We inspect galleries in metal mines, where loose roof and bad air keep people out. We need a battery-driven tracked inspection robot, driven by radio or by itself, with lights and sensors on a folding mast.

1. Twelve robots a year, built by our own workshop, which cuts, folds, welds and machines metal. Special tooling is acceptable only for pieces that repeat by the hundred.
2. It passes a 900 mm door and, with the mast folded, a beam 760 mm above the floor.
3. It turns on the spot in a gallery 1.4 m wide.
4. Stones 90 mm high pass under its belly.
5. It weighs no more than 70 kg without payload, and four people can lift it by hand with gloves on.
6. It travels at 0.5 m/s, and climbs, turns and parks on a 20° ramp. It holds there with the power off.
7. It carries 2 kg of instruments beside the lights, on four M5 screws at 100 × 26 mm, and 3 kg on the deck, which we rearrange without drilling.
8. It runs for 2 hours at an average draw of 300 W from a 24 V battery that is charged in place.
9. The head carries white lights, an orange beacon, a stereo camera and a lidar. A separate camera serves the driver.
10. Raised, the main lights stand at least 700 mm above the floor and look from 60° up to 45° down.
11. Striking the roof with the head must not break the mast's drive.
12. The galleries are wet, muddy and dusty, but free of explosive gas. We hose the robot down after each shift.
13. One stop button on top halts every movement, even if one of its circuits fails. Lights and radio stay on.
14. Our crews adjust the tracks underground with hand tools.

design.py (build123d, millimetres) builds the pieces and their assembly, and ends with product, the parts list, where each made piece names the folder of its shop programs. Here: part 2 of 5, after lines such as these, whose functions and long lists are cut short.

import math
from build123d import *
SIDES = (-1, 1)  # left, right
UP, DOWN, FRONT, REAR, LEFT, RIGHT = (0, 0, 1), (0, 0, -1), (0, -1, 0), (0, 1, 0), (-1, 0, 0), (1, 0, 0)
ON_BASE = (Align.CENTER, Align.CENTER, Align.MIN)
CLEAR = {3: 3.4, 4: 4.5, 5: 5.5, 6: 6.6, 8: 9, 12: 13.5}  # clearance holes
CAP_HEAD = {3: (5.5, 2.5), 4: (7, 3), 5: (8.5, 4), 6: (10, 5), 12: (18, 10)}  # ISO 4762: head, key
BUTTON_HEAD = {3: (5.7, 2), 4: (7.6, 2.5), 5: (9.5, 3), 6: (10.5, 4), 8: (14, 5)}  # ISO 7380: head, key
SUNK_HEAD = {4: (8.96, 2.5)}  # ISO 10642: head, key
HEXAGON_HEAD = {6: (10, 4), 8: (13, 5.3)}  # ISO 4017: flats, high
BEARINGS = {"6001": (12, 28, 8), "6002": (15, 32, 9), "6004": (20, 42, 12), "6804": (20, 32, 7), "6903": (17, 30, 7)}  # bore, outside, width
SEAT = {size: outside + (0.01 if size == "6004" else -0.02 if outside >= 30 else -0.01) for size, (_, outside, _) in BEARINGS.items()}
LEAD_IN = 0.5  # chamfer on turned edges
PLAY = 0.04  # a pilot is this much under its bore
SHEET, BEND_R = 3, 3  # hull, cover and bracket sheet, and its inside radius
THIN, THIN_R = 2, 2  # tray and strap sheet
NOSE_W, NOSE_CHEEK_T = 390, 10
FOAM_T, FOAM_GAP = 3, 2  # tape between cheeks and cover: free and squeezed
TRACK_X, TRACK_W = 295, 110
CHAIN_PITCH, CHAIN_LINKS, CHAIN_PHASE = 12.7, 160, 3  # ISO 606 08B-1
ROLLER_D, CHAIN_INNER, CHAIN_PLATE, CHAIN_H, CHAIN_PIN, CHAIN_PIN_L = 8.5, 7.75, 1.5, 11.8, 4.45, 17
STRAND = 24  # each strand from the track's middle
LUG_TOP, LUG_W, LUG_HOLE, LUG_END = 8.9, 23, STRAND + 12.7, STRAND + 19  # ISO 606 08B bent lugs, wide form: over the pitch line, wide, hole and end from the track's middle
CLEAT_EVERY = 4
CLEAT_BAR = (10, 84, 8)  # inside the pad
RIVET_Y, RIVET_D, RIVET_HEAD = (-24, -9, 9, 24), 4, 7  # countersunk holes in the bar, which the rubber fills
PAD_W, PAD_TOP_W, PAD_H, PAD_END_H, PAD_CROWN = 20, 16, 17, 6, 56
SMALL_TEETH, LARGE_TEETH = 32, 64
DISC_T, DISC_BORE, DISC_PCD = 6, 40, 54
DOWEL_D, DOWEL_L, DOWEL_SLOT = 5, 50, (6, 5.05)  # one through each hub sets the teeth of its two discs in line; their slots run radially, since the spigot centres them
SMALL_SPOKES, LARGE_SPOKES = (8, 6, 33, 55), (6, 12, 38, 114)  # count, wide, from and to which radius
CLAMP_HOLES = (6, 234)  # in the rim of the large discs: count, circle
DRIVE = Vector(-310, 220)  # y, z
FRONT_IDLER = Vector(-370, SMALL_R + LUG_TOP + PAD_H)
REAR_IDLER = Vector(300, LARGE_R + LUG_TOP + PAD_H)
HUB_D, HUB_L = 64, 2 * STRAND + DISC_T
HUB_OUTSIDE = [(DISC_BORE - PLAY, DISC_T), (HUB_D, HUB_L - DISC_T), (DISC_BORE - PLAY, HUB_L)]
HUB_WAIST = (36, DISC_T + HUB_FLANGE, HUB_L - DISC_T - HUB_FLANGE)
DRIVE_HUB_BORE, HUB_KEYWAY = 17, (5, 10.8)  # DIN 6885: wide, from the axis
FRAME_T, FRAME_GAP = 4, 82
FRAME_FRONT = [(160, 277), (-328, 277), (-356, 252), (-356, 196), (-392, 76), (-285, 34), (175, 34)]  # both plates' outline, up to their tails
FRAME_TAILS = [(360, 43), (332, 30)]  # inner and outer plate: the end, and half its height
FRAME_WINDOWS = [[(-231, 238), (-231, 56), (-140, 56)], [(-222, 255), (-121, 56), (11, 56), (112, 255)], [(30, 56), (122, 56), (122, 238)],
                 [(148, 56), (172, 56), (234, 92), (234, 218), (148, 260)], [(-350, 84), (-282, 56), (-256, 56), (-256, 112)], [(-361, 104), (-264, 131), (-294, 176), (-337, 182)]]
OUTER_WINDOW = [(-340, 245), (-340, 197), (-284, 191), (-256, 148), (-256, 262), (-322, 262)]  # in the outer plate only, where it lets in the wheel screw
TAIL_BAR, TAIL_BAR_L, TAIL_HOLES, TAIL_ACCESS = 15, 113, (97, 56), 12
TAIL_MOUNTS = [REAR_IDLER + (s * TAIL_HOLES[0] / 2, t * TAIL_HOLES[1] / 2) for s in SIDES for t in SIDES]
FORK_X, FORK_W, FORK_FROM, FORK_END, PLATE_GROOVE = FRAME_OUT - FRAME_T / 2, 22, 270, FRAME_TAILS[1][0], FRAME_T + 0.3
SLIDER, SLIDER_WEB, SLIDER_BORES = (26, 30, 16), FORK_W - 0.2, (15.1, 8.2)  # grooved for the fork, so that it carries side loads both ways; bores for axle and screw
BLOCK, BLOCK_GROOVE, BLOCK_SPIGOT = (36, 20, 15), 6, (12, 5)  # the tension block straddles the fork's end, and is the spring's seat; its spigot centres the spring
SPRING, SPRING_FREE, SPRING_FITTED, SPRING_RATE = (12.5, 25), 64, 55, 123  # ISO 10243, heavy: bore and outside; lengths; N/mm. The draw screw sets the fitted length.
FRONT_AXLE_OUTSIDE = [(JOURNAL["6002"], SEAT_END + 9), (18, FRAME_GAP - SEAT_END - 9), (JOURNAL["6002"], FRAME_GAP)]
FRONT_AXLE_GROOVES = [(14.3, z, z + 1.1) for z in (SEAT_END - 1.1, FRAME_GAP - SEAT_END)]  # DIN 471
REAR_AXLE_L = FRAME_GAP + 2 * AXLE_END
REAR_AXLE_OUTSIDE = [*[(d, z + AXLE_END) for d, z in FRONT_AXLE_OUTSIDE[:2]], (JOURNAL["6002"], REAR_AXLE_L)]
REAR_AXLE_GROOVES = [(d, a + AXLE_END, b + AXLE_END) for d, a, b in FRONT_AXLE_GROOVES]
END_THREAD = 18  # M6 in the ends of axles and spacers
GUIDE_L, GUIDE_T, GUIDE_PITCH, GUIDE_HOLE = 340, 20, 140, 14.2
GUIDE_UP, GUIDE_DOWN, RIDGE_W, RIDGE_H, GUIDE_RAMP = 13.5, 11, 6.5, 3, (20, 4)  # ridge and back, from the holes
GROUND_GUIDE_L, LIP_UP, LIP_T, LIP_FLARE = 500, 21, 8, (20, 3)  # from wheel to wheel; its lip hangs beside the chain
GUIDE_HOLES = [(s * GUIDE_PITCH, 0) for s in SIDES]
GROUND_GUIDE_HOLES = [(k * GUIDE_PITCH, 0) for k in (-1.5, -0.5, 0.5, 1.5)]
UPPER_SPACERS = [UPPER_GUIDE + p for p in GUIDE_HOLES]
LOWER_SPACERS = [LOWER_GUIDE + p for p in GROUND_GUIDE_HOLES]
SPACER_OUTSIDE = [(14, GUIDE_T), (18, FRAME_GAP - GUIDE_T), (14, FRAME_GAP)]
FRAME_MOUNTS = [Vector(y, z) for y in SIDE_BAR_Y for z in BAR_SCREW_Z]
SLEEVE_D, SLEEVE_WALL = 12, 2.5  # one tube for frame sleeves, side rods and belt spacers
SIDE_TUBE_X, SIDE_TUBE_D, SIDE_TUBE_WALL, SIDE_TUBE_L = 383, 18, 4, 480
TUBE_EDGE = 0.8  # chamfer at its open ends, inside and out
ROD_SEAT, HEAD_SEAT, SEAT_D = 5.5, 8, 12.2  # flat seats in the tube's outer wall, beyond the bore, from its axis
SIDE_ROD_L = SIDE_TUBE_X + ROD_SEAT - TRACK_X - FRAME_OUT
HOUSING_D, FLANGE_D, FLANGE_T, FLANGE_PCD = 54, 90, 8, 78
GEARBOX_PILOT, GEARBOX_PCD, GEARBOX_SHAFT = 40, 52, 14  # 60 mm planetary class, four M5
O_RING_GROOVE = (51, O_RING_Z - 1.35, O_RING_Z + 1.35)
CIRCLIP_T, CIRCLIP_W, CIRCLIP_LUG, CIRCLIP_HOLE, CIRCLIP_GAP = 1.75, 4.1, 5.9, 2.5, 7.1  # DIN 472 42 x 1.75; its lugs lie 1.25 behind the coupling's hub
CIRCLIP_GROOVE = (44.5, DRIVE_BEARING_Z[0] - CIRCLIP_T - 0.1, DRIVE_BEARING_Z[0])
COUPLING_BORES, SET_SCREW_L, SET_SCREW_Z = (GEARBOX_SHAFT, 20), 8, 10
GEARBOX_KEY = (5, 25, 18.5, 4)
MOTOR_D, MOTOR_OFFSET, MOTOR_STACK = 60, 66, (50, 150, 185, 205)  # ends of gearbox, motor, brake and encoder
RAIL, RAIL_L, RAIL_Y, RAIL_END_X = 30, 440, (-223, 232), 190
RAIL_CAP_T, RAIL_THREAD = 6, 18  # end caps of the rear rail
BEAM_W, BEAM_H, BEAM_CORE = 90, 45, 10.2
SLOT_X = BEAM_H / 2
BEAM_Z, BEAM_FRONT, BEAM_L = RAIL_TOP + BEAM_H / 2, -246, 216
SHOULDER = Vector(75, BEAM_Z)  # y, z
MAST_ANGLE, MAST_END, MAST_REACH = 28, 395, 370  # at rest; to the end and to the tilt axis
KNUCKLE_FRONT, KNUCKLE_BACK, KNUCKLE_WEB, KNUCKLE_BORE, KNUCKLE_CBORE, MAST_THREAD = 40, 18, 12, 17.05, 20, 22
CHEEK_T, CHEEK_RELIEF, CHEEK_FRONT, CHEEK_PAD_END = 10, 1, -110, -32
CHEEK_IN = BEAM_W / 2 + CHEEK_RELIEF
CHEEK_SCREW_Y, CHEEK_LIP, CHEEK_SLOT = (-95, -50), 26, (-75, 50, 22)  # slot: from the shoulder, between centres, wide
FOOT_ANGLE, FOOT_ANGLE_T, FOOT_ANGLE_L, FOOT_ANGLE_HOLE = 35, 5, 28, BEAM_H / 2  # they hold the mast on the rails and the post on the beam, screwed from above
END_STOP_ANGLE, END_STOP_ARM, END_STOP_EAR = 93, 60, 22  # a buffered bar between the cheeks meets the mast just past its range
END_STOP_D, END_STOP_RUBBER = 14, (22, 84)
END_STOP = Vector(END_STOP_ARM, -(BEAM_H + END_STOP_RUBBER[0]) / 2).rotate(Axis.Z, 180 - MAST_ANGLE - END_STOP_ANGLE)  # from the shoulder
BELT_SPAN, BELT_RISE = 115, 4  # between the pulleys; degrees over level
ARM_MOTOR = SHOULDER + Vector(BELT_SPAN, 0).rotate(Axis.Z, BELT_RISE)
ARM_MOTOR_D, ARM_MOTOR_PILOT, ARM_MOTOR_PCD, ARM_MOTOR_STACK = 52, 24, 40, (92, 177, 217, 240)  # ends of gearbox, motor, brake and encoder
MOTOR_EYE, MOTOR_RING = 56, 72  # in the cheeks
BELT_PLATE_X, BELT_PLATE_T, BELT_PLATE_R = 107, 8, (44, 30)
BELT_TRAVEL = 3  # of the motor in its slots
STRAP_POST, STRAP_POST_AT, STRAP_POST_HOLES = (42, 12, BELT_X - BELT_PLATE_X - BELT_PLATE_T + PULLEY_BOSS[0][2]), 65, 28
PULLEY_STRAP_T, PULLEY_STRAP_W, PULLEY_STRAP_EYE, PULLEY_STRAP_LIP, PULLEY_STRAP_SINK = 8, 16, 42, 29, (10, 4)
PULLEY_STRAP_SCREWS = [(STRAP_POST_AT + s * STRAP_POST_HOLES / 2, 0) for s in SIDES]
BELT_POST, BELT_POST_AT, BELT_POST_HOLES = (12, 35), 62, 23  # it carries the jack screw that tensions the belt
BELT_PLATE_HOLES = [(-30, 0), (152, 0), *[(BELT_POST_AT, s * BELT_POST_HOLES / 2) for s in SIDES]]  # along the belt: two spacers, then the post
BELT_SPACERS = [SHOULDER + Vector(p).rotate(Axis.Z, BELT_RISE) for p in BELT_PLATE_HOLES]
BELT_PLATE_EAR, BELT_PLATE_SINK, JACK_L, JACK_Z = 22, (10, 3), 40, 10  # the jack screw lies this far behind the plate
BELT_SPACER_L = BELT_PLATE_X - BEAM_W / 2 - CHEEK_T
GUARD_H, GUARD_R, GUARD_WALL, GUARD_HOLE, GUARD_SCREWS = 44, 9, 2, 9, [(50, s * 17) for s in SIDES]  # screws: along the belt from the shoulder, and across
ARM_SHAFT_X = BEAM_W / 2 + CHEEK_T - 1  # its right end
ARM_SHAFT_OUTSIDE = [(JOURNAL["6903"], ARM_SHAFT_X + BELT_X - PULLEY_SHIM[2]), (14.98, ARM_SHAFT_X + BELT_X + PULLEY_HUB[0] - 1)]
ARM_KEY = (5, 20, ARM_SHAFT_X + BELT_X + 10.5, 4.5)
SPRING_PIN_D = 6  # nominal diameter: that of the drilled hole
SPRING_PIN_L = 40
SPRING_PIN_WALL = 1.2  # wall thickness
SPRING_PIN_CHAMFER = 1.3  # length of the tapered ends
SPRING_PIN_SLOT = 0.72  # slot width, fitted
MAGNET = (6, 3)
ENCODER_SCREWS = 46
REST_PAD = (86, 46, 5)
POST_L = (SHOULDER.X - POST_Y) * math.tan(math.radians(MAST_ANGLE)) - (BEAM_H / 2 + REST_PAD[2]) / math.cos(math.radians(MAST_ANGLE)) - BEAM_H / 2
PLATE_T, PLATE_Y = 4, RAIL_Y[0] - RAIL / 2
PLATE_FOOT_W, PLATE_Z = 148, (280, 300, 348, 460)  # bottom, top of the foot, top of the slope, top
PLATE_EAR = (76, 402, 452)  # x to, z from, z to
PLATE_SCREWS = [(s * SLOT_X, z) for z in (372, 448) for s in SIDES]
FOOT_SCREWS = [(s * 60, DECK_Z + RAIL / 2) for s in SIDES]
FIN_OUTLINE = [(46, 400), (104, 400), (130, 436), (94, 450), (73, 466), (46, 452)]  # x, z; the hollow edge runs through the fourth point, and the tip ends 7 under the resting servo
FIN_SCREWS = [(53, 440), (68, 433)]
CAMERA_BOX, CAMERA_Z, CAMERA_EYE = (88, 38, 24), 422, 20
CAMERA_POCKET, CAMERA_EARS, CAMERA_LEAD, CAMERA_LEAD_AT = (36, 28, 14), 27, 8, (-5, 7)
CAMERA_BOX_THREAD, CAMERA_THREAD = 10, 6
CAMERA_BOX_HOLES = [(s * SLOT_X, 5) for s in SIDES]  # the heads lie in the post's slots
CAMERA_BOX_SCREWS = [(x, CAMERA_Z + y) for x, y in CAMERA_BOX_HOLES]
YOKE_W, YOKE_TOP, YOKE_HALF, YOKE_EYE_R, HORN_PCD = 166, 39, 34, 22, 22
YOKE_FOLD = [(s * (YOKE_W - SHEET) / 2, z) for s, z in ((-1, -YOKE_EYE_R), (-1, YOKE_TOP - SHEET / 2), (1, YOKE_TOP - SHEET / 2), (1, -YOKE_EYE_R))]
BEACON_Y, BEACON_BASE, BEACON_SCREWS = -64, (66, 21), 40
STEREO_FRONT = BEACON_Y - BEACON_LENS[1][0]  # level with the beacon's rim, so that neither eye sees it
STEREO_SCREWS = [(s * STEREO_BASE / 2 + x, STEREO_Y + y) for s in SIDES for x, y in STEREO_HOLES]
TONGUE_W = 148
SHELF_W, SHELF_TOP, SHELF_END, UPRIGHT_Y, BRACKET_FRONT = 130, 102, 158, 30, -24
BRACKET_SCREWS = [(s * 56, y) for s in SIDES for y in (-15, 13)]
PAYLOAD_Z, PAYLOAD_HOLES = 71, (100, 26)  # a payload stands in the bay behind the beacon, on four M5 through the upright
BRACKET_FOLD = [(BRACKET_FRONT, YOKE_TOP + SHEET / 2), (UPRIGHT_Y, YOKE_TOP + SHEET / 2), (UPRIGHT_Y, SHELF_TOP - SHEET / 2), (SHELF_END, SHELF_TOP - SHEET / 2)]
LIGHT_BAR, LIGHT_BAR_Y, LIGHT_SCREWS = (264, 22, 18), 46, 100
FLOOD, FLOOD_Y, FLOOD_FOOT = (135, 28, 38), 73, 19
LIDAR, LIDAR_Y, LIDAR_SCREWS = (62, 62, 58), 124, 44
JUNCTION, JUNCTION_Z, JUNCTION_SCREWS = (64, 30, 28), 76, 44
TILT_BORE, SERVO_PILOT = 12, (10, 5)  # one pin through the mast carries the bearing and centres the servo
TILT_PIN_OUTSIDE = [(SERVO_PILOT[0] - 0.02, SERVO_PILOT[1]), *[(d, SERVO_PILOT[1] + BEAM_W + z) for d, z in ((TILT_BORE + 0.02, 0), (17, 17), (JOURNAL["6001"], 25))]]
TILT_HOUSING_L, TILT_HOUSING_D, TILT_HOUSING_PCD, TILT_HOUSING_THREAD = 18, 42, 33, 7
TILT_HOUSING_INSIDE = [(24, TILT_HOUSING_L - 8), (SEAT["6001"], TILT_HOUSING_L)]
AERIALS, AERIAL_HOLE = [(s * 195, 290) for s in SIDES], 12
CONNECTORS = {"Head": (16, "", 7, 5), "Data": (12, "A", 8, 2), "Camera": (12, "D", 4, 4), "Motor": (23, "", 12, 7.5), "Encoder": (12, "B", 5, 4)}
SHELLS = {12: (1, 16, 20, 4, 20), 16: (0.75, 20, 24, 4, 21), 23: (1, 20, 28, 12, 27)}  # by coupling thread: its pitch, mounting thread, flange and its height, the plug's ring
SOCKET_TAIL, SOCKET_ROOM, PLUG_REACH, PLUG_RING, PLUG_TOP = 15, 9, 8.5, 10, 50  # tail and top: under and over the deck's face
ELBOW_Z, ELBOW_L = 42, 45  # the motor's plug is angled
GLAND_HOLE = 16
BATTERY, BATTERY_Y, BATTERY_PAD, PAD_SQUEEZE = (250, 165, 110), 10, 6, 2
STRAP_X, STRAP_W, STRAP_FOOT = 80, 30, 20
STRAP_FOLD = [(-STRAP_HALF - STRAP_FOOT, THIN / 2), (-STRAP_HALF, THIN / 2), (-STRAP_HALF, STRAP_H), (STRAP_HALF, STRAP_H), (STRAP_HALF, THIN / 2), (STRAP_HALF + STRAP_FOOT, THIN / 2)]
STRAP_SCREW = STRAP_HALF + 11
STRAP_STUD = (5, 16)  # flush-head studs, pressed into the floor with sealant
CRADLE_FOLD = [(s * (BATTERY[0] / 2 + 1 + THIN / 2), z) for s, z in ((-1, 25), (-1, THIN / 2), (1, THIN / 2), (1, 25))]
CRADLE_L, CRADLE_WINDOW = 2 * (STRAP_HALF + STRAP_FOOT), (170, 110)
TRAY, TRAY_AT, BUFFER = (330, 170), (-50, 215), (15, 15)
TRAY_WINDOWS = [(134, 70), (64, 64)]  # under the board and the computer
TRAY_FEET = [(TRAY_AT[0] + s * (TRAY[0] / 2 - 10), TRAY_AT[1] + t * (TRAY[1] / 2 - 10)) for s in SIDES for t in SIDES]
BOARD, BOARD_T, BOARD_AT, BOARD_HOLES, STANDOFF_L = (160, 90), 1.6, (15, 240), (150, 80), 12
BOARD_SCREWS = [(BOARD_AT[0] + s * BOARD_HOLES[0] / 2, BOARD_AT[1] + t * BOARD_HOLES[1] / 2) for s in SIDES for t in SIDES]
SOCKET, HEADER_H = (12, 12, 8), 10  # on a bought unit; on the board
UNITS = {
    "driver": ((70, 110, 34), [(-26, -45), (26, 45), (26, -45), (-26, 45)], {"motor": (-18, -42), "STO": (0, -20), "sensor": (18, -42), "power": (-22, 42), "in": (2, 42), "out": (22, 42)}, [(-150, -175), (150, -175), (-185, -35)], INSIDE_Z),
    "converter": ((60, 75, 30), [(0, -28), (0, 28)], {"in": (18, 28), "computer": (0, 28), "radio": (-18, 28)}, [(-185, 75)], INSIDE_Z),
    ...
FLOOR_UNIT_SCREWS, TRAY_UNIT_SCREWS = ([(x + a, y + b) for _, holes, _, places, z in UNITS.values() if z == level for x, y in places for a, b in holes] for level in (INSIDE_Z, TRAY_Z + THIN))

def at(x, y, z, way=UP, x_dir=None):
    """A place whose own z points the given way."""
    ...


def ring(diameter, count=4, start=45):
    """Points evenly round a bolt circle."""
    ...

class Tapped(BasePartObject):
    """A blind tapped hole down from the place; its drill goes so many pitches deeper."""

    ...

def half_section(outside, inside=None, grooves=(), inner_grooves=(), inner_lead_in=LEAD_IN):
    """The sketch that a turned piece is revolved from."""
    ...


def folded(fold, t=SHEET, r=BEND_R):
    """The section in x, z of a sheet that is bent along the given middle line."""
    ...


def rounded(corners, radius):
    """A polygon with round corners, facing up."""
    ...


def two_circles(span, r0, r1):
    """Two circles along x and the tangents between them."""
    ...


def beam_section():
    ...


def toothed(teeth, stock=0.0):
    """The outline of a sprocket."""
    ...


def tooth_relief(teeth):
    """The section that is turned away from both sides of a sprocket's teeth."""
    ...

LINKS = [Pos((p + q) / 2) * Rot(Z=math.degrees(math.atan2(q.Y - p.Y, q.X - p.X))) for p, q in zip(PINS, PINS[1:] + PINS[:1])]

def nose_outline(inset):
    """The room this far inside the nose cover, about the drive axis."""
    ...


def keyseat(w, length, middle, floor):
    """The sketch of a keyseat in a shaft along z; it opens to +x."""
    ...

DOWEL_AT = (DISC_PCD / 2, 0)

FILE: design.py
def make_drive_hub():
    with BuildPart() as hub:
        revolve(half_section(HUB_OUTSIDE, [(DRIVE_HUB_BORE, HUB_L)], [HUB_WAIST]), Axis.Z)
        Box(HUB_KEYWAY[1], HUB_KEYWAY[0], HUB_L, align=(Align.MIN, Align.CENTER, Align.MIN), mode=Mode.SUBTRACT)
        with Locations(*ring(DISC_PCD)):
            Hole(5 / 2)
        with Locations(DOWEL_AT):
            Hole(DOWEL_D / 2)
    return hub.part


def between_spokes(count, wide, start, end):
    """The windows of a disc."""
    with BuildSketch() as windows:
        Circle(end)
        Circle(start, mode=Mode.SUBTRACT)
        with PolarLocations(end / 2 + 10, count):
            Rectangle(end, wide, mode=Mode.SUBTRACT)
        fillet(windows.vertices(), 2 * wide / 3)
    return windows.sketch


def dowel_slot():
    with BuildSketch() as slot:
        with Locations(DOWEL_AT):
            SlotOverall(*DOWEL_SLOT)
    return slot.sketch


def make_sprocket(stock=0.0):
    with BuildPart() as disc:
        with BuildSketch():
            add(toothed(SMALL_TEETH, stock))
            Circle(DISC_BORE / 2 - stock, mode=Mode.SUBTRACT)
            add(between_spokes(*SMALL_SPOKES), mode=Mode.SUBTRACT)
            with Locations(*ring(DISC_PCD)):
                Circle(CLEAR[5] / 2 + 0.25, mode=Mode.SUBTRACT)
        extrude(amount=DISC_T)
        revolve(tooth_relief(SMALL_TEETH), Axis.Z, mode=Mode.SUBTRACT)
        extrude(dowel_slot(), amount=DISC_T, mode=Mode.SUBTRACT)
    return disc.part


def make_front_idler_disc(stock=0.0):  # the sprocket's shape, in aluminium
    return make_sprocket(stock)


def make_rear_idler_disc(stock=0.0):
    with BuildPart() as disc:
        with BuildSketch():
            add(toothed(LARGE_TEETH, stock))
            add(between_spokes(*LARGE_SPOKES), mode=Mode.SUBTRACT)
            Circle(DISC_BORE / 2 - stock, mode=Mode.SUBTRACT)
            with Locations(*ring(DISC_PCD), *ring(CLAMP_HOLES[1], CLAMP_HOLES[0], 0)):
                Circle(CLEAR[5] / 2 + 0.25, mode=Mode.SUBTRACT)
        extrude(amount=DISC_T)
        revolve(tooth_relief(LARGE_TEETH), Axis.Z, mode=Mode.SUBTRACT)
        extrude(dowel_slot(), amount=DISC_T, mode=Mode.SUBTRACT)
    return disc.part


def make_front_axle():
    with BuildPart() as axle:
        revolve(half_section(FRONT_AXLE_OUTSIDE, grooves=FRONT_AXLE_GROOVES), Axis.Z)
        with Locations(at(0, 0, 0, DOWN), at(0, 0, FRAME_GAP)):
            Tapped(6, END_THREAD)
    return axle.part


def make_rear_axle():
    with BuildPart() as axle:
        revolve(half_section(REAR_AXLE_OUTSIDE, grooves=REAR_AXLE_GROOVES), Axis.Z)
        with Locations(*[at(0, 0, REAR_AXLE_L / 2 + s * FORK_X, RIGHT) for s in SIDES]):
            Hole(8 / 2)
    return axle.part


def frame_outline(end, half):
    """What the inner and the outer plate of a track share."""
    with BuildSketch() as outline:
        add(rounded([*FRAME_FRONT, (end, REAR_IDLER.Y - half), (end, REAR_IDLER.Y + half)], 12))
        add([rounded(window, 8) for window in FRAME_WINDOWS], mode=Mode.SUBTRACT)
        with Locations((FORK_FROM, REAR_IDLER.Y)):
            RectangleRounded(2 * (end - FORK_FROM), FORK_W, 4, align=(Align.MIN, Align.CENTER), mode=Mode.SUBTRACT)
        with Locations(FRONT_IDLER, *UPPER_SPACERS, *LOWER_SPACERS, *FRAME_MOUNTS):
            Circle(CLEAR[6] / 2, mode=Mode.SUBTRACT)
    return outline.sketch


def make_frame_plate():  # the inner one
    with BuildPart() as plate:
        with BuildSketch():
            add(frame_outline(*FRAME_TAILS[0]))
            with Locations(DRIVE):  # the eye carries the end of the bearing housing
                Circle(HOUSING_D / 2, mode=Mode.SUBTRACT)
            with Locations((FORK_END, REAR_IDLER.Y)):  # room for the tension block
                Rectangle(BLOCK[0], BLOCK[0] + 1, align=(Align.MIN, Align.CENTER), mode=Mode.SUBTRACT)
        extrude(amount=FRAME_T)
        with Locations(*TAIL_MOUNTS):
            Hole(CLEAR[6] / 2)
    return plate.part


def make_outer_plate():
    with BuildPart() as plate:
        with BuildSketch():
            add(frame_outline(*FRAME_TAILS[1]))
            add(rounded(OUTER_WINDOW, 8), mode=Mode.SUBTRACT)
        extrude(amount=FRAME_T)
        with Locations(*TAIL_MOUNTS[:2]):  # the front tail screws go in through these and the rear idler's windows
            Hole(TAIL_ACCESS / 2)
    return plate.part


def make_frame_spacer():
    with BuildPart() as spacer:
        revolve(half_section(SPACER_OUTSIDE), Axis.Z)
        with Locations(at(0, 0, 0, DOWN), at(0, 0, FRAME_GAP)):
            Tapped(6, END_THREAD)
    return spacer.part


def make_sleeve(length):
    with BuildPart() as sleeve:
        Cylinder(SLEEVE_D / 2, length, align=ON_BASE)
        Hole(SLEEVE_D / 2 - SLEEVE_WALL)
    return sleeve.part


def make_frame_sleeve():
    return make_sleeve(FRAME_GAP)


def make_side_rod():
    return make_sleeve(SIDE_ROD_L)


def make_side_tube():
    with BuildPart() as tube:
        Cylinder(SIDE_TUBE_D / 2, SIDE_TUBE_L)
        Hole(SIDE_TUBE_D / 2 - SIDE_TUBE_WALL)
        chamfer(tube.edges().filter_by(GeomType.CIRCLE), TUBE_EDGE)  # hands lift the robot by these tubes
        with Locations(*[at(0, 0, s * GUIDE_PITCH, RIGHT) for s in SIDES]):
            Hole(CLEAR[6] / 2)
        with Locations(*[at(x, 0, s * GUIDE_PITCH, way) for x, way in ((ROD_SEAT, LEFT), (HEAD_SEAT, RIGHT)) for s in SIDES]):  # the rod goes in as far as the outer wall
            Cylinder(SEAT_D / 2, SIDE_TUBE_D, align=ON_BASE, mode=Mode.SUBTRACT)
    return tube.part


def guide_outline(length=GUIDE_L, top=GUIDE_UP):
    half, (run, drop) = length / 2, GUIDE_RAMP
    return rounded([(-half, -GUIDE_DOWN), (half, -GUIDE_DOWN), (half, top - drop), (half - run, top), (run - half, top), (-half, top - drop)], 2)


def make_track_guide():  # the ridge runs between the chain's plates, on its rollers
    with BuildPart() as guide:
        extrude(guide_outline(), amount=GUIDE_T)
        with Locations((0, GUIDE_UP - RIDGE_H, RIDGE_W)):
            Box(GUIDE_L, 2 * RIDGE_H, GUIDE_T, align=(Align.CENTER, Align.MIN, Align.MIN), mode=Mode.SUBTRACT)
        with Locations(*GUIDE_HOLES):
            Hole(GUIDE_HOLE / 2)
    return guide.part


def make_ground_guide():  # a ridge like the track guide's, and a lip that reaches 9 down the chain's side
    half, lip, (run, flare) = GROUND_GUIDE_L / 2, GUIDE_T - LIP_T, LIP_FLARE
    groove = [(-half, RIDGE_W), (half, RIDGE_W), (half, lip + flare), (half - run, lip), (run - half, lip), (-half, lip + flare)]
    with BuildPart() as guide:
        extrude(guide_outline(GROUND_GUIDE_L), amount=lip)
        with BuildSketch(Plane.XY.offset(lip)):
            add(guide_outline(GROUND_GUIDE_L, LIP_UP))
        extrude(amount=LIP_T)
        with BuildSketch(Plane.XZ.offset(-LIP_UP)):
            Polygon(*groove, align=None)
        extrude(amount=LIP_UP - GUIDE_UP + RIDGE_H, mode=Mode.SUBTRACT)
        with Locations(*GROUND_GUIDE_HOLES):
            Hole(GUIDE_HOLE / 2)
    return guide.part


def make_axle_slider():  # the axle runs along z, the fork along x
    with BuildPart() as slider:
        Box(*SLIDER)
        with GridLocations(0, SLIDER_WEB + SLIDER[1], 1, 2):
            Box(SLIDER[0], SLIDER[1], PLATE_GROOVE, mode=Mode.SUBTRACT)
        Hole(SLIDER_BORES[0] / 2)
        with Locations(at(0, 0, 0, RIGHT)):
            Hole(SLIDER_BORES[1] / 2)
    return slider.part


def make_tension_block():  # the draw screw runs along z, and the spring stands on its top
    with BuildPart() as block:
        Box(*BLOCK, align=ON_BASE)
        with Locations((0, 0, BLOCK[2])):
            Cylinder(BLOCK_SPIGOT[0] / 2, BLOCK_SPIGOT[1], align=ON_BASE)
        chamfer(block.edges().group_by(Axis.Z)[-1], LEAD_IN)
        Box(BLOCK[0], PLATE_GROOVE, BLOCK_GROOVE, align=ON_BASE, mode=Mode.SUBTRACT)
        Hole(CLEAR[8] / 2)
    return block.part


def make_cleat_blank():
    """The bar with the holes that the rubber fills."""
    with BuildPart() as bar:
        Box(*CLEAT_BAR, align=ON_BASE)
        with Locations(*[at(0, y, 0, DOWN) for y in RIVET_Y]):
            CounterSinkHole(RIVET_D / 2, RIVET_HEAD / 2, counter_sink_angle=90)
    return bar.part


def make_cleat_bar(bore=4):  # M4
    with BuildPart() as bar:
        add(make_cleat_blank())
        with GridLocations(0, 2 * LUG_HOLE, 1, 2):
            Hole(bore / 2)
    return bar.part


def make_cleat_pad():
    with BuildPart() as pad:
        with BuildSketch(Plane.YZ) as crown:
            Polygon((-TRACK_W / 2, 0), (TRACK_W / 2, 0), (TRACK_W / 2 - 0.5, PAD_END_H), (PAD_CROWN / 2, PAD_H), (-PAD_CROWN / 2, PAD_H), (0.5 - TRACK_W / 2, PAD_END_H), align=None)
            fillet(crown.vertices().group_by(Axis.Y)[-1], 15)
            fillet(crown.vertices().group_by(Axis.Y)[1], 2)
        extrude(amount=PAD_W / 2, both=True)
        with BuildSketch(Plane.XZ):
            Polygon((-PAD_W / 2, 0), (PAD_W / 2, 0), (PAD_TOP_W / 2, PAD_H), (-PAD_TOP_W / 2, PAD_H), align=None)
        extrude(amount=TRACK_W, both=True, mode=Mode.INTERSECT)
        add(make_cleat_blank(), mode=Mode.SUBTRACT)  # four rubber rivets are left through the bar
    return pad.part


# ================================================================ mast
def make_base_beam():
    with BuildPart() as beam:
        extrude(beam_section(), amount=BEAM_L)
    return beam.part


def make_mast():
    with BuildPart() as mast:
        extrude(beam_section(), amount=MAST_END - KNUCKLE_FRONT)
        with Locations(*[at(s * SLOT_X, 0, 0, DOWN) for s in SIDES]):  # M12 in the core holes
            Hole(12 / 2, MAST_THREAD)
        with Locations(at(0, 0, MAST_REACH - KNUCKLE_FRONT, RIGHT)):
            Hole(TILT_BORE / 2)
    return mast.part


def make_post():
    with BuildPart() as post:
        extrude(beam_section(), amount=POST_L + BEAM_H)
        split(bisect_by=Plane(Pos(0, 0, POST_L) * Rot(X=-MAST_ANGLE)), keep=Keep.BOTTOM)
    return post.part


def make_rest_pad():
    with BuildPart() as pad:
        with BuildSketch():
            RectangleRounded(*REST_PAD[:2], 4)
        extrude(amount=REST_PAD[2])
    return pad.part


def make_foot_angle():  # its heel lies along y
    with BuildPart() as angle:
        with BuildSketch(Plane.XZ):
            Rectangle(FOOT_ANGLE, FOOT_ANGLE_T, align=Align.MIN)
            Rectangle(FOOT_ANGLE_T, FOOT_ANGLE, align=Align.MIN)
        extrude(amount=FOOT_ANGLE_L / 2, both=True)
        with Locations(at(FOOT_ANGLE_HOLE, 0, 0), at(0, 0, FOOT_ANGLE_HOLE, RIGHT)):
            Hole(CLEAR[6] / 2)
    return angle.part


def make_end_stop_bar():
    with BuildPart() as bar:
        revolve(half_section([(END_STOP_D, 2 * CHEEK_IN)]), Axis.Z)
        with Locations(at(0, 0, 0, DOWN), at(0, 0, 2 * CHEEK_IN)):
            Tapped(6, END_THREAD)
    return bar.part

def make_post_plate():
    bottom, foot, slope, top = PLATE_Z
    half, (ear, ear_low, ear_high) = BEAM_W / 2, PLATE_EAR
    waist = half + 5
    corners = [(-PLATE_FOOT_W / 2, bottom), (PLATE_FOOT_W / 2, bottom), (PLATE_FOOT_W / 2, foot), (waist, slope), (half, slope + 12), (half, ear_low), (ear, ear_low), (ear, ear_high), (half + 6, ear_high),
               (half, top), (-half, top), (-half, slope + 12), (-waist, slope), (-PLATE_FOOT_W / 2, foot)]
    with BuildPart() as plate:
        with BuildSketch():
            add(rounded(corners, 3))
            with Locations((0, BEAM_Z)):
                RectangleRounded(BEAM_W + 0.6, BEAM_H + 0.6, 3, mode=Mode.SUBTRACT)
        extrude(amount=PLATE_T)
        for d, points in ((CLEAR[6], PLATE_SCREWS + FOOT_SCREWS), (4, FIN_SCREWS), (CLEAR[4], CAMERA_BOX_SCREWS)):
            with Locations(*points):
                Hole(d / 2)
    return plate.part


def make_servo_guard():
    a, b, c, d, e, f = FIN_OUTLINE
    with BuildPart() as fin:
        with BuildSketch() as outline:
            with BuildLine():
                Polyline(e, f, a, b, c)
                ThreePointArc(c, d, e)
            make_face()
            fillet(outline.vertices(), 2)
        extrude(amount=SHEET)
        with Locations(*FIN_SCREWS):
            Hole(CLEAR[4] / 2)
    return fin.part


def make_camera_housing():
    w, h, deep = CAMERA_BOX
    with BuildPart() as box:
        with BuildSketch():
            RectangleRounded(w, h, 2)
        extrude(amount=deep)
        with BuildSketch():
            RectangleRounded(*CAMERA_POCKET[:2], 4.5)
        extrude(amount=CAMERA_POCKET[2], mode=Mode.SUBTRACT)
        Hole(CAMERA_EYE / 2)
        with Locations(*[at(x, y, 0, DOWN) for x, y in CAMERA_BOX_HOLES]):
            Tapped(4, CAMERA_BOX_THREAD)
        with Locations(*[at(s * CAMERA_EARS / 2, 0, CAMERA_POCKET[2], DOWN) for s in SIDES]):
            Tapped(3, CAMERA_THREAD)
        with Locations(at(-w / 2, *CAMERA_LEAD_AT, LEFT)):  # way out for the lead
            Hole(CAMERA_LEAD / 2, w / 2)
    return box.part


def cheek_outline():
    """About the shoulder axis."""
    front, rear = CHEEK_FRONT - SHOULDER.X, RAIL_Y[1] + RAIL / 2 - SHOULDER.X
    with BuildSketch() as outline:
        with Locations(((front + rear) / 2, 0)):
            RectangleRounded(rear - front, BEAM_H, 5)
        with Locations(ARM_MOTOR - SHOULDER):
            Circle(MOTOR_RING / 2)
        fillet(outline.vertices().filter_by(lambda v: abs((Vector(v) - ARM_MOTOR + SHOULDER).length - MOTOR_RING / 2) < 0.01 and abs(abs(v.Y) - BEAM_H / 2) < 0.01), 7)
        with Locations((END_STOP.X, END_STOP.Y / 2)):
            SlotCenterToCenter(END_STOP.Y, END_STOP_EAR, rotation=90)
        fillet(outline.vertices().filter_by(lambda v: abs(abs(v.X - END_STOP.X) - END_STOP_EAR / 2) < 0.01 and abs(v.Y - BEAM_H / 2) < 0.01), 5)
        with Locations((CHEEK_SLOT[0], 0)):
            SlotCenterToCenter(*CHEEK_SLOT[1:], mode=Mode.SUBTRACT)
    return outline.sketch


CHEEK_HOLES = [*[Vector(y - SHOULDER.X, 0) for y in CHEEK_SCREW_Y], END_STOP]
CHEEK_FOOT = Vector(RAIL_Y[1] - SHOULDER.X, FOOT_ANGLE_HOLE - BEAM_H / 2)


def cheek_threads(side):
    """The size and places of the tapped holes through a cheek: for the belt plate on the left, the encoder on the right."""
    return (5, [p - SHOULDER for p in BELT_SPACERS]) if side < 0 else (3, [Vector(s * ENCODER_SCREWS / 2, 0) for s in SIDES])


def make_cheek(side):  # z = 0 lies on the base beam, and z runs to the right
    bore, width = SEAT["6903"], BEARINGS["6903"][2]
    m, threads = cheek_threads(side)
    with BuildPart() as cheek:
        extrude(cheek_outline(), amount=side * CHEEK_T)
        with Locations((CHEEK_PAD_END - SHOULDER.X, 0)):  # the mast swings clear
            Box(400, 100, 2 * CHEEK_RELIEF, align=(Align.MIN, Align.CENTER, Align.CENTER), mode=Mode.SUBTRACT)
        Cylinder(bore / 2, 2 * (CHEEK_RELIEF + width), mode=Mode.SUBTRACT)
        chamfer(cheek.edges().filter_by(GeomType.CIRCLE).filter_by(lambda e: abs(e.radius - bore / 2) < 0.01).sort_by(Axis.Z, reverse=side < 0)[0], LEAD_IN)
        Hole(CHEEK_LIP / 2)
        with Locations(ARM_MOTOR - SHOULDER):
            Hole(MOTOR_EYE / 2)
        with Locations(*CHEEK_HOLES):
            Hole(CLEAR[6] / 2)
        with Locations(*threads):
            Hole(m / 2)
        with Locations(CHEEK_FOOT):
            Hole(6 / 2)
    return cheek.part


def make_left_cheek():
    return make_cheek(-1)


def make_right_cheek():
    return make_cheek(1)


def make_knuckle():  # the shaft runs along x, the mast along z
    with BuildPart() as knuckle:
        with Locations((0, 0, -KNUCKLE_BACK)):
            Box(BEAM_W, BEAM_H, KNUCKLE_BACK + KNUCKLE_FRONT, align=ON_BASE)
        with Locations(at(0, 0, 0, RIGHT)):
            Hole(KNUCKLE_BORE / 2)
        chamfer(knuckle.edges().filter_by(GeomType.CIRCLE), LEAD_IN)
        with Locations(*[at(s * SLOT_X, 0, -KNUCKLE_BACK, DOWN) for s in SIDES]):
            CounterBoreHole(CLEAR[12] / 2, KNUCKLE_CBORE / 2, KNUCKLE_BACK + KNUCKLE_FRONT - KNUCKLE_WEB)
        with Locations(at(0, 0, 0, REAR)):
            Hole(SPRING_PIN_D / 2)
    return knuckle.part


def make_shoulder_shaft():
    with BuildPart() as shaft:
        revolve(half_section(ARM_SHAFT_OUTSIDE), Axis.Z)
        extrude(keyseat(*ARM_KEY), amount=10, mode=Mode.SUBTRACT)
        with Locations((0, 0, ARM_SHAFT_OUTSIDE[-1][1])):
            Tapped(6, END_THREAD)
        Hole(MAGNET[0] / 2 + 0.05, MAGNET[1])
        with Locations(at(0, 0, ARM_SHAFT_X, RIGHT)):
            Hole(SPRING_PIN_D / 2)
    return shaft.part


def belt_plate_outline():
    ear = BELT_PLATE_HOLES[1][0]
    with BuildSketch() as outline:
        add(two_circles(BELT_SPAN, *BELT_PLATE_R))
        with Locations(((BELT_SPAN + ear) / 2, 0)):
            SlotCenterToCenter(ear - BELT_SPAN, BELT_PLATE_EAR)
        fillet(outline.vertices().filter_by(lambda v: BELT_SPAN < v.X < ear - 1 and abs(abs(v.Y) - BELT_PLATE_EAR / 2) < 0.01), 5)
    return outline.sketch


ARM_MOTOR_SCREWS = ring(ARM_MOTOR_PCD, 4, 0)  # a key reaches all four beside the belt


def motor_slots():
    """The motor slides in these to tension the belt: its pilot's, then its screws'."""
    return [Pos(BELT_SPAN + x, y) * SlotCenterToCenter(BELT_TRAVEL, w, mode=Mode.PRIVATE).face() for (x, y), w in [((0, 0), ARM_MOTOR_PILOT + 0.2), *[(p, CLEAR[4]) for p in ARM_MOTOR_SCREWS]]]


def make_belt_plate():  # z = 0 faces the pulleys
    slots = motor_slots()
    with BuildPart() as plate:
        with BuildSketch():
            add(belt_plate_outline())
            add(slots, mode=Mode.SUBTRACT)
        extrude(amount=BELT_PLATE_T)
        with Locations(at(0, 0, 0, DOWN)):  # the shaft's third bearing, next to the pulley
            CounterBoreHole(CHEEK_LIP / 2, SEAT["6903"] / 2, BEARINGS["6903"][2])
        chamfer(plate.edges().filter_by(GeomType.CIRCLE).filter_by(lambda e: abs(e.radius - SEAT["6903"] / 2) < 0.01).sort_by(Axis.Z)[0], LEAD_IN)
        with Locations(*[at(x, y, 0, DOWN) for x, y in BELT_PLATE_HOLES]):
            CounterBoreHole(CLEAR[5] / 2, BELT_PLATE_SINK[0] / 2, BELT_PLATE_SINK[1])
        for m, points in ((4, GUARD_SCREWS), (5, PULLEY_STRAP_SCREWS)):
            with Locations(*points):
                Hole(m / 2)
    return plate.part


def make_strap_post():
    with BuildPart() as post:
        Box(*STRAP_POST, align=ON_BASE)
        with GridLocations(STRAP_POST_HOLES, 0, 2, 1):
            Hole(CLEAR[5] / 2)
    return post.part


def pulley_strap_outline():
    """About the small pulley's axis."""
    length = BELT_SPAN - STRAP_POST_AT + STRAP_POST[0] / 2 + BELT_TRAVEL / 2
    with BuildSketch() as outline:
        Circle(PULLEY_STRAP_EYE / 2)
        RectangleRounded(length, PULLEY_STRAP_W, 3, align=(Align.MAX, Align.CENTER))
        fillet(outline.vertices().filter_by(lambda v: v.X < 0 and abs(Vector(v).length - PULLEY_STRAP_EYE / 2) < 0.01), 10)
    return outline.sketch


def pulley_strap_slots(w):
    """The strap follows the motor when the belt is tensioned."""
    return [Pos(x - BELT_SPAN, y) * SlotCenterToCenter(BELT_TRAVEL, w, mode=Mode.PRIVATE).face() for x, y in PULLEY_STRAP_SCREWS]


def make_pulley_strap():  # z = 0 lies on its post
    slots, sinks = pulley_strap_slots(CLEAR[5]), pulley_strap_slots(PULLEY_STRAP_SINK[0])
    with BuildPart() as strap:
        with BuildSketch():
            add(pulley_strap_outline())
            add(slots, mode=Mode.SUBTRACT)
        extrude(amount=PULLEY_STRAP_T)
        with BuildSketch(Plane.XY.offset(PULLEY_STRAP_T)):
            add(sinks)
        extrude(amount=-PULLEY_STRAP_SINK[1], mode=Mode.SUBTRACT)
        with Locations(at(0, 0, 0, DOWN)):
            CounterBoreHole(PULLEY_STRAP_LIP / 2, SEAT["6804"] / 2, BEARINGS["6804"][2])
        chamfer(strap.edges().filter_by(GeomType.CIRCLE).filter_by(lambda e: abs(e.radius - SEAT["6804"] / 2) < 0.01).sort_by(Axis.Z)[0], LEAD_IN)
    return strap.part


def make_belt_post():  # z = 0 lies on the belt plate
    with BuildPart() as post:
        Box(*BELT_POST, BELT_SPACER_L, align=ON_BASE)
        with GridLocations(0, BELT_POST_HOLES, 1, 2):
            Hole(CLEAR[5] / 2)
        with Locations(at(0, 0, JACK_Z, RIGHT)):
            Hole(6 / 2)
    return post.part


def make_belt_spacer():
    return make_sleeve(BELT_SPACER_L)


def make_belt_guard():
    with BuildPart() as guard:
        extrude(two_circles(BELT_SPAN, *BELT_PLATE_R), amount=GUARD_H)
        fillet(guard.edges().group_by(Axis.Z)[-1], GUARD_R)
        with BuildPart(mode=Mode.SUBTRACT) as room:
            extrude(two_circles(BELT_SPAN, *[r - GUARD_WALL for r in BELT_PLATE_R]), amount=GUARD_H - GUARD_WALL)
            fillet(room.edges().group_by(Axis.Z)[-1], GUARD_R - GUARD_WALL)
        with Locations(*GUARD_SCREWS):
            Cylinder(6.5, GUARD_H - 1, align=ON_BASE)
        with Locations(*[(x, y, GUARD_H) for x, y in GUARD_SCREWS]):
            CounterBoreHole(CLEAR[4] / 2, 4.5, GUARD_H - 10)
        with Locations(*[at(x, y, z, (x, y, 0), UP) for z in (9, 22) for x, y in ring(2 * BELT_PLATE_R[0], 12, 0)[4:9]]):  # sight holes for the belt
            Hole(GUARD_HOLE / 2, 2 * GUARD_WALL)
    return guard.part


# ================================================================ head
def make_yoke():
    with BuildPart() as yoke:
        extrude(folded(YOKE_FOLD), amount=YOKE_HALF, both=True)
        with BuildSketch(Plane.YZ):
            Polygon((-YOKE_EYE_R, 0), (YOKE_EYE_R, 0), (YOKE_HALF, 20), (YOKE_HALF, YOKE_TOP), (-YOKE_HALF, YOKE_TOP), (-YOKE_HALF, 20), align=None)
            Circle(YOKE_EYE_R)
        extrude(amount=YOKE_W, both=True, mode=Mode.INTERSECT)
        with BuildSketch(Plane.XY.offset(YOKE_TOP)) as tongue:  # carries the beacon and the stereo camera's eyes
            with Locations((0, -YOKE_HALF)):
                Rectangle(TONGUE_W, -STEREO_FRONT - YOKE_HALF, align=(Align.CENTER, Align.MAX))
            fillet(tongue.vertices().group_by(Axis.Y)[0], 4)
        extrude(amount=-SHEET)
        with Locations(*STEREO_SCREWS, *BRACKET_SCREWS, *[(s * BEACON_SCREWS / 2, BEACON_Y) for s in SIDES]):
            Hole(CLEAR[4] / 2)
        for side, pcd in ((-1, TILT_HOUSING_PCD), (1, HORN_PCD)):
            with Locations(*[at(side * YOKE_W / 2, y, z, (side, 0, 0)) for y, z in ring(pcd)]):
                Hole(CLEAR[3] / 2, 2 * SHEET)
    return yoke.part


LIGHT_HOLES = [(s * LIGHT_SCREWS / 2, y) for y in (LIGHT_BAR_Y, FLOOD_Y) for s in SIDES]
LIDAR_HOLES = [(s * LIDAR_SCREWS / 2, LIDAR_Y + t * LIDAR_SCREWS / 2) for s in SIDES for t in SIDES]


def make_lamp_bracket():  # its own x runs to the rear
    with BuildPart() as bracket:
        extrude(folded(BRACKET_FOLD), amount=SHELF_W / 2, both=True)
        with BuildSketch() as plan:
            half, neck = SHELF_W / 2, LIDAR[0] / 2 + 2
            Polygon((-30, -half), (FLOOD_Y + 12, -half), (LIDAR_Y, -neck), (SHELF_END, -neck), (SHELF_END, neck), (LIDAR_Y, neck), (FLOOD_Y + 12, half), (-30, half), align=None)
            fillet(plan.vertices().filter_by(lambda v: v.X > 0), 6)
        extrude(amount=SHELF_TOP, mode=Mode.INTERSECT)
        with Locations(*[(y, x) for x, y in BRACKET_SCREWS + LIGHT_HOLES + LIDAR_HOLES]):
            Hole(CLEAR[4] / 2)
        with Locations(*[at(UPRIGHT_Y, s * JUNCTION_SCREWS / 2, JUNCTION_Z, RIGHT) for s in SIDES]):
            Hole(CLEAR[4] / 2, SHEET)
        with Locations(at(UPRIGHT_Y + SHEET / 2, 0, PAYLOAD_Z, RIGHT)):
            with GridLocations(*PAYLOAD_HOLES, 2, 2):
                Hole(CLEAR[5] / 2, SHEET)
    return bracket.part


def make_tilt_pin():
    with BuildPart() as pin:
        revolve(half_section(TILT_PIN_OUTSIDE), Axis.Z)
    return pin.part


def make_tilt_housing():
    with BuildPart() as housing:
        revolve(half_section([(TILT_HOUSING_D, TILT_HOUSING_L)], TILT_HOUSING_INSIDE), Axis.Z)
        with Locations(*[at(x, y, 0, DOWN) for x, y in ring(TILT_HOUSING_PCD)]):
            Tapped(3, TILT_HOUSING_THREAD)
    return housing.part


# ================================================================ in the hull
def make_battery_cradle():
    with BuildPart() as cradle:
        extrude(folded(CRADLE_FOLD, THIN, THIN_R), amount=CRADLE_L / 2, both=True)
        with BuildSketch():
            RectangleRounded(*CRADLE_WINDOW, 15)
        extrude(amount=THIN, mode=Mode.SUBTRACT)
        with GridLocations(2 * STRAP_X, 2 * STRAP_SCREW, 2, 2):
            Hole(CLEAR[5] / 2)
    return cradle.part


def make_battery_pad():
    with BuildPart() as pad:
        with BuildSketch():
            RectangleRounded(BATTERY[0] - 10, BATTERY[1] - 5, 5)
            RectangleRounded(*CRADLE_WINDOW, 15, mode=Mode.SUBTRACT)
        extrude(amount=BATTERY_PAD)
    return pad.part


def make_battery_strap():
    with BuildPart() as strap:
        extrude(folded(STRAP_FOLD, THIN, THIN_R), amount=STRAP_W / 2, both=True)
        with GridLocations(2 * STRAP_SCREW, 0, 2, 1):
            Hole(CLEAR[5] / 2)
    return strap.part


def make_electronics_tray():
    with BuildPart() as tray:
        with BuildSketch():
            RectangleRounded(*TRAY, 8)
            for (x, y), window in zip((BOARD_AT, *UNITS["computer"][3]), TRAY_WINDOWS):
                with Locations((x - TRAY_AT[0], y - TRAY_AT[1])):
                    RectangleRounded(*window, 8, mode=Mode.SUBTRACT)
            for m, points in ((4, TRAY_FEET + TRAY_UNIT_SCREWS), (3, BOARD_SCREWS)):
                with Locations(*[(x - TRAY_AT[0], y - TRAY_AT[1]) for x, y in points]):
                    Circle(CLEAR[m] / 2, mode=Mode.SUBTRACT)
        extrude(amount=THIN)
    return tray.part


def make_controller_board():
    with BuildPart() as board:
        with BuildSketch():
            Rectangle(*BOARD)
            with GridLocations(*BOARD_HOLES, 2, 2):
                Circle(3.2 / 2, mode=Mode.SUBTRACT)
        extrude(amount=BOARD_T)
    return board.part


# ================================================================ standard parts
def make_screw(standard, m, length):
    cap = standard == "ISO4762"
    (head, key), high = (CAP_HEAD if cap else BUTTON_HEAD)[m], m if cap else 0.55 * m
    with BuildPart() as screw:
        with BuildSketch(Plane.XZ):
            with BuildLine():
                shank = [(0, high), (0, -length), (m / 2 - 0.4, -length), (m / 2, 0.4 - length), (m / 2, 0), (head / 2, 0)]
                if cap:
                    Polyline(*shank, (head / 2, 0.9 * high), (head / 2 - 0.1 * m, high), close=True)
                else:
                    Polyline((0.42 * m, high), *shank, (head / 2, 0.15 * high))
                    RadiusArc((head / 2, 0.15 * high), (0.42 * m, high), -m)
            make_face()
        revolve(axis=Axis.Z)
        with BuildSketch(Plane.XY.offset(high)):
            RegularPolygon(key / 2, 6, major_radius=False)
        extrude(amount=-0.55 * high, mode=Mode.SUBTRACT)
    return screw.part


def make_sunk_screw(m, length):
    head, key = SUNK_HEAD[m]
    with BuildPart() as screw:
        with BuildSketch(Plane.XZ):
            Polygon((0, 0), (0, -length), (m / 2 - 0.4, -length), (m / 2, 0.4 - length), (m / 2, (m - head) / 2), (head / 2, 0), align=None)
        revolve(axis=Axis.Z)
        with BuildSketch():
            RegularPolygon(key / 2, 6, major_radius=False)
        extrude(amount=-0.4 * m, mode=Mode.SUBTRACT)
    return screw.part


def make_bolt(m, length):  # threaded to the head
    flats, high = HEXAGON_HEAD[m]
    with BuildPart() as bolt:
        Cylinder(m / 2, length, align=(Align.CENTER, Align.CENTER, Align.MAX))
        chamfer(bolt.edges().sort_by(Axis.Z)[0], 0.4)
        with BuildSketch():
            RegularPolygon(flats / 2, 6, major_radius=False)
        extrude(amount=high)
    return bolt.part


def make_set_screw():  # M5
    with BuildPart() as screw:
        Cylinder(5 / 2, SET_SCREW_L, align=(Align.CENTER, Align.CENTER, Align.MAX))
        chamfer(screw.edges().sort_by(Axis.Z)[0], 0.6)
        with BuildSketch():
            RegularPolygon(2.5 / 2, 6, major_radius=False)
        extrude(amount=-3.9, mode=Mode.SUBTRACT)
    return screw.part


def make_stud():
    with BuildPart() as stud:
        Cylinder(STRAP_STUD[0] / 2, STRAP_STUD[1], align=ON_BASE)
        chamfer(stud.edges().sort_by(Axis.Z)[-1], 0.6)
    return stud.part


def make_dowel():
    with BuildPart() as dowel:
        Cylinder(DOWEL_D / 2, DOWEL_L, align=ON_BASE)
        chamfer(dowel.edges().filter_by(GeomType.CIRCLE), LEAD_IN)
    return dowel.part


def make_rail_cap():
    with BuildPart() as cap:
        with BuildSketch():
            RectangleRounded(RAIL, RAIL, 2)
        extrude(amount=RAIL_CAP_T)
        chamfer(cap.edges().group_by(Axis.Z)[-1], 1)
        Hole(CLEAR[8] / 2)
    return cap.part


def make_nut(m, flats, high):
    with BuildPart() as nut:
        with BuildSketch():
            RegularPolygon(flats / 2, 6, major_radius=False)
            Circle(m / 2, mode=Mode.SUBTRACT)
        extrude(amount=high)
    return nut.part


def make_ring(bore, outside, high):
    """A washer, shim or spacer."""
    with BuildPart() as washer:
        Cylinder(outside / 2, high, align=ON_BASE)
        Hole(bore / 2)
    return washer.part


def make_inner_ring(size):
    bore, outside, width = BEARINGS[size]
    with BuildPart() as inner:
        add(make_ring(bore, bore + 0.32 * (outside - bore), width))
        chamfer(inner.edges().filter_by(GeomType.CIRCLE).group_by(SortBy.RADIUS)[0], 0.3)
    return inner.part


def make_outer_ring(size):  # with its balls and seals
    bore, outside, width = BEARINGS[size]
    with BuildPart() as outer:
        add(make_ring(bore + 0.32 * (outside - bore) + 0.1, outside, width))
        chamfer(outer.edges().filter_by(GeomType.CIRCLE).group_by(SortBy.RADIUS)[-1], 0.3)
        with Locations((0, 0, 0), (0, 0, width)):
            Cylinder((bore + 0.7 * (outside - bore)) / 2, 0.4, mode=Mode.SUBTRACT)
    return outer.part


def make_circlip(bore, outside, high):
    with BuildPart() as clip:
        add(make_ring(bore, outside, high))
        Box(outside, 3, high, align=(Align.MIN, Align.CENTER, Align.MIN), mode=Mode.SUBTRACT)
    return clip.part


def make_housing_circlip():
    outer = CIRCLIP_GROOVE[0] / 2
    reach, half = outer - CIRCLIP_LUG + CIRCLIP_HOLE, CIRCLIP_GAP / 2 + CIRCLIP_HOLE  # a plier hole from the middle of the ring, and of the gap
    turn = math.asin(half / reach)
    with BuildPart() as clip:
        with BuildSketch() as flat:
            Circle(outer + CIRCLIP_W)
            with Locations((0, -0.2 * CIRCLIP_W)):  # the ring thins toward its lugs
                Circle(outer - 0.8 * CIRCLIP_W, mode=Mode.SUBTRACT)
            with Locations(Rot(Z=math.degrees(turn)) * Pos(-CIRCLIP_GAP / 4, -outer)):
                Rectangle(2 * CIRCLIP_HOLE + CIRCLIP_GAP / 2, 2 * CIRCLIP_LUG)
            mirror(about=Plane.YZ)
            Circle(outer, mode=Mode.INTERSECT)
            Rectangle(CIRCLIP_GAP, 2 * outer, align=(Align.CENTER, Align.MAX), mode=Mode.SUBTRACT)
            fillet(flat.vertices(), 0.2 * CIRCLIP_W)
            with Locations(*[(s * half, -reach * math.cos(turn)) for s in SIDES]):
                Circle(CIRCLIP_HOLE / 2, mode=Mode.SUBTRACT)
        extrude(amount=CIRCLIP_T)
    return clip.part


def make_take_up_spring():  # at its fitted length; its coils are not drawn
    return make_ring(*SPRING, SPRING_FITTED)


def make_key(w, length, middle, floor):
    with BuildPart() as key:
        extrude(keyseat(w, length, middle, floor), amount=w)
    return key.part


def make_magnet():
    with BuildPart() as magnet:  # magnetised across
        Cylinder(MAGNET[0] / 2, MAGNET[1], align=ON_BASE)
        chamfer(magnet.edges().filter_by(GeomType.CIRCLE), 0.2)
    return magnet.part


def make_spring_pin_pin():
    with BuildPart() as pin:
        with Locations((0, 0, -SPRING_PIN_L / 2)):
            Cylinder(SPRING_PIN_D / 2, SPRING_PIN_L)
            chamfer(pin.edges().filter_by(GeomType.CIRCLE), SPRING_PIN_CHAMFER, 0.5 * SPRING_PIN_WALL)
            Cylinder(SPRING_PIN_D / 2 - SPRING_PIN_WALL, SPRING_PIN_L, mode=Mode.SUBTRACT)
        with Locations((0, -SPRING_PIN_D / 2, -SPRING_PIN_L / 2)):
            Box(SPRING_PIN_SLOT, SPRING_PIN_D, SPRING_PIN_L, mode=Mode.SUBTRACT)
    return pin.part


def make_o_ring():
    with BuildPart() as o_ring:
        Torus(O_RING_GROOVE[0] / 2 + 1, 1)
    return o_ring.part


def make_shaft_seal():  # DIN 3760 AS, 20 x 35 x 7
    with BuildPart() as seal:
        with BuildSketch(Plane.XZ):
            Polygon((17.5, 0), (17.5, 7), (10, 7), (10, 6.5), (11.4, 5), (10, 2), (11.6, 0.4), (12.6, 0.4), (12.2, 5), (15.5, 5), (15.5, 0), align=None)
        revolve(axis=Axis.Z)
    return seal.part


def make_cheek_seal():  # foam tape round a cheek's edge, at its free thickness
    with BuildPart() as seal:
        with BuildSketch():
            add(nose_outline(FOAM_GAP - FOAM_T))
            add(nose_outline(FOAM_GAP), mode=Mode.SUBTRACT)
        extrude(amount=NOSE_CHEEK_T)
    return seal.part


def make_slot_nut(slot):  # z = 0 is the profile's face; the slot runs along x
    (neck, _), (_, lip), _, _, (_, deep) = slot
    half, floor = neck + 2.4, deep - 1.5
    side = [(neck - 0.2, 1.2 - lip), (neck - 0.2, -lip), (half, -lip), (half, 2 - floor), (half - 2, -floor)]
    with BuildPart() as nut:
        with BuildSketch(Plane.YZ):
            Polygon(*side[::-1], *[(-a, z) for a, z in side], align=None)
        extrude(amount=8, both=True)
        Hole(6 / 2)
    return nut.part


def make_standoff():
    return make_nut(3, 5.5, STANDOFF_L)


def make_buffer():
    with BuildPart() as buffer:
        Cylinder(BUFFER[0] / 2, BUFFER[1], align=ON_BASE)
        with Locations(at(0, 0, 0, DOWN), at(0, 0, BUFFER[1])):
            Hole(4 / 2, 6.5)
    return buffer.part


def make_stack(steps, bore=0):
    """A round bought part from (diameter, from z, to z)."""
    with BuildPart() as part:
        for d, a, b in steps:
            with Locations((0, 0, a)):
                Cylinder(d / 2, b - a, align=ON_BASE)
        if bore:
            Hole(bore / 2)
    return part.part


def make_gland():
    with BuildPart() as gland:
        add(make_stack([(GLAND_HOLE, -10, 8), (18, 17, 22)]))
        fillet(gland.edges().group_by(Axis.Z)[-1], 3)
        for z, high in ((0, 4), (7, 10)):
            with BuildSketch(Plane.XY.offset(z)):
                RegularPolygon(9.5, 6, major_radius=False, rotation=30)
            extrude(amount=high)
        Hole(8.2 / 2)
    return gland.part


def coding(name, play=0.0):
    """The outline of a connector's insert. Coding B has a rib, D two keyways, the others one."""
    d, code = CONNECTORS[name][:2]
    way = 1 if code == "B" else -1
    with BuildSketch() as outline:
        Circle(0.35 * d + play)
        with PolarLocations(0.35 * d, 2 if code == "D" else 1, 90):
            Rectangle(1.2 + 2 * way * play, 0.9 + 2 * way * play, mode=Mode.ADD if way > 0 else Mode.SUBTRACT)
    return outline.sketch


def make_deck_socket(name):  # the live side, with female contacts
    d, _, poles, _ = CONNECTORS[name]
    _, mount, flange, face, _ = SHELLS[d]
    with BuildPart() as shell:
        add(make_stack([(mount, -SOCKET_TAIL, 0), (flange, 0, face)]))
        with Locations((0, 0, face)):
            Hole(d / 2, SOCKET_ROOM)
        with BuildSketch(Plane.XY.offset(face - SOCKET_ROOM)):
            add(coding(name))
            with Locations(*(ring(0.46 * d, poles) if poles == 4 else [(0, 0), *ring(0.46 * d, poles - 1)])):
                Circle(0.5, mode=Mode.SUBTRACT)
        extrude(amount=PLUG_REACH)
    return shell.part


def make_deck_plug(name):  # its pins are not drawn
    d = CONNECTORS[name][0]
    face, grip = SHELLS[d][3:]
    top = ELBOW_Z + grip / 2 if name == "Motor" else PLUG_TOP
    with BuildPart() as plug:
        add(make_stack([(d, face - PLUG_REACH, face), (grip, face, face + PLUG_RING), (grip - 2, face + PLUG_RING, top)]))
        fillet(plug.edges().group_by(Axis.Z)[-1], 3)
        if name == "Motor":
            with Locations(at(0, 0, ELBOW_Z, REAR)):
                Cylinder(grip / 2 - 3, ELBOW_L, align=ON_BASE)
        with BuildSketch(Plane.XY.offset(face)):
            add(coding(name, 0.15))
        extrude(amount=-PLUG_REACH, mode=Mode.SUBTRACT)
    return plug.part


def make_camera_bush():
    return make_stack([(CAMERA_LEAD + 0.3, -20, 0), (CAMERA_LEAD + 3, 0, 2)], 5)


def make_aerial():
    with BuildPart() as aerial:
        add(make_stack([(AERIAL_HOLE, -10, 0), (20, 0, 6), (14, 6, 58)]))
        fillet(aerial.edges().group_by(Axis.Z)[-1], 5)
    return aerial.part

# ================================================================ bought units
def make_chain_pair():
    """Two matched strands; every second outer link has a bent lug on its outer side."""
    inner_w = CHAIN_INNER + 2 * CHAIN_PLATE
    plate_z = inner_w / 2 + 0.1
    with BuildPart() as inner:
        with BuildSketch():
            SlotCenterToCenter(CHAIN_PITCH, CHAIN_H)
        extrude(amount=inner_w / 2, both=True)
        Box(3 * CHAIN_PITCH, CHAIN_H, CHAIN_INNER, mode=Mode.SUBTRACT)
        with GridLocations(CHAIN_PITCH, 0, 2, 1):
            Cylinder(ROLLER_D / 2, CHAIN_INNER)
            Hole(CHAIN_PIN / 2 + 0.04)
    with BuildPart() as outer:
        with BuildSketch(Plane.XY.offset(plate_z), Plane.XY.offset(-plate_z - CHAIN_PLATE)):
            SlotCenterToCenter(CHAIN_PITCH, CHAIN_H)
        extrude(amount=CHAIN_PLATE)
        with GridLocations(CHAIN_PITCH, 0, 2, 1):
            Cylinder(CHAIN_PIN / 2, CHAIN_PIN_L)
    with BuildPart() as lugged:
        add(outer.part)
        with Locations((0, LUG_TOP, plate_z)):
            Box(LUG_W, LUG_TOP, CHAIN_PLATE, align=(Align.CENTER, Align.MAX, Align.MIN))
            Box(LUG_W, CHAIN_PLATE, LUG_END - STRAND - plate_z, align=(Align.CENTER, Align.MAX, Align.MIN))
        with Locations(at(0, LUG_TOP, LUG_HOLE - STRAND, REAR)):
            Hole(CLEAR[4] / 2, CHAIN_PLATE)
    kinds = [lugged.solid(), inner.solid(), outer.solid(), inner.solid()]
    return Part(Compound([kinds[k % CLEAT_EVERY].moved(link * Rot(Y=90 - 90 * s) * Pos(Z=STRAND)) for s in SIDES for k, link in enumerate(LINKS)]).wrapped)


def make_gearbox():  # the output leaves along z, the motor stands along x
    with BuildPart() as gearbox:
        add(make_stack([(MOTOR_D, MOTOR_D / 2 - MOTOR_OFFSET, 0), (GEARBOX_PILOT - PLAY, 0, 3)]))
        with BuildSketch(Plane.YZ.offset(-MOTOR_D / 2)):
            with Locations((0, -MOTOR_OFFSET)):
                RectangleRounded(MOTOR_D, MOTOR_D, 4)
        extrude(amount=MOTOR_D / 2 + MOTOR_STACK[0])
        Hole(20.1 / 2, 30)
        with Locations(*ring(GEARBOX_PCD)):
            Hole(5 / 2, 11)
    return gearbox.part


def make_keyed_output(steps, key, thread=0):
    with BuildPart() as output:
        add(make_stack(steps))
        add(make_key(*key))
        if thread:
            with Locations((0, 0, steps[-1][2])):
                Hole(thread / 2, 3 * thread)
    return output.part


def make_gearbox_output():
    return make_keyed_output([(20, -29.9, 4), (GEARBOX_SHAFT, 4, 32)], GEARBOX_KEY)


MOTOR_PLUGS = {"motor": (93, MOTOR_D / 2), "sensor": (195, 26)}  # along the motor, from its axis


def make_motor_part(k):
    """The motor, the brake or the encoder of a track drive."""
    start, end = MOTOR_STACK[k:k + 2]
    plug = (MOTOR_PLUGS["motor"], None, MOTOR_PLUGS["sensor"])[k]
    with BuildPart() as part:
        with BuildSketch(Plane.YZ.offset(start)):
            with Locations((0, -MOTOR_OFFSET)):
                RectangleRounded(MOTOR_D, MOTOR_D, 12) if k == 0 else Circle((29, 26)[k - 1])
        extrude(amount=end - start)
        if plug:
            with Locations((plug[0], 0, plug[1] - MOTOR_OFFSET)):
                Cylinder(7, 2 * SOCKET[2])
    return part.part
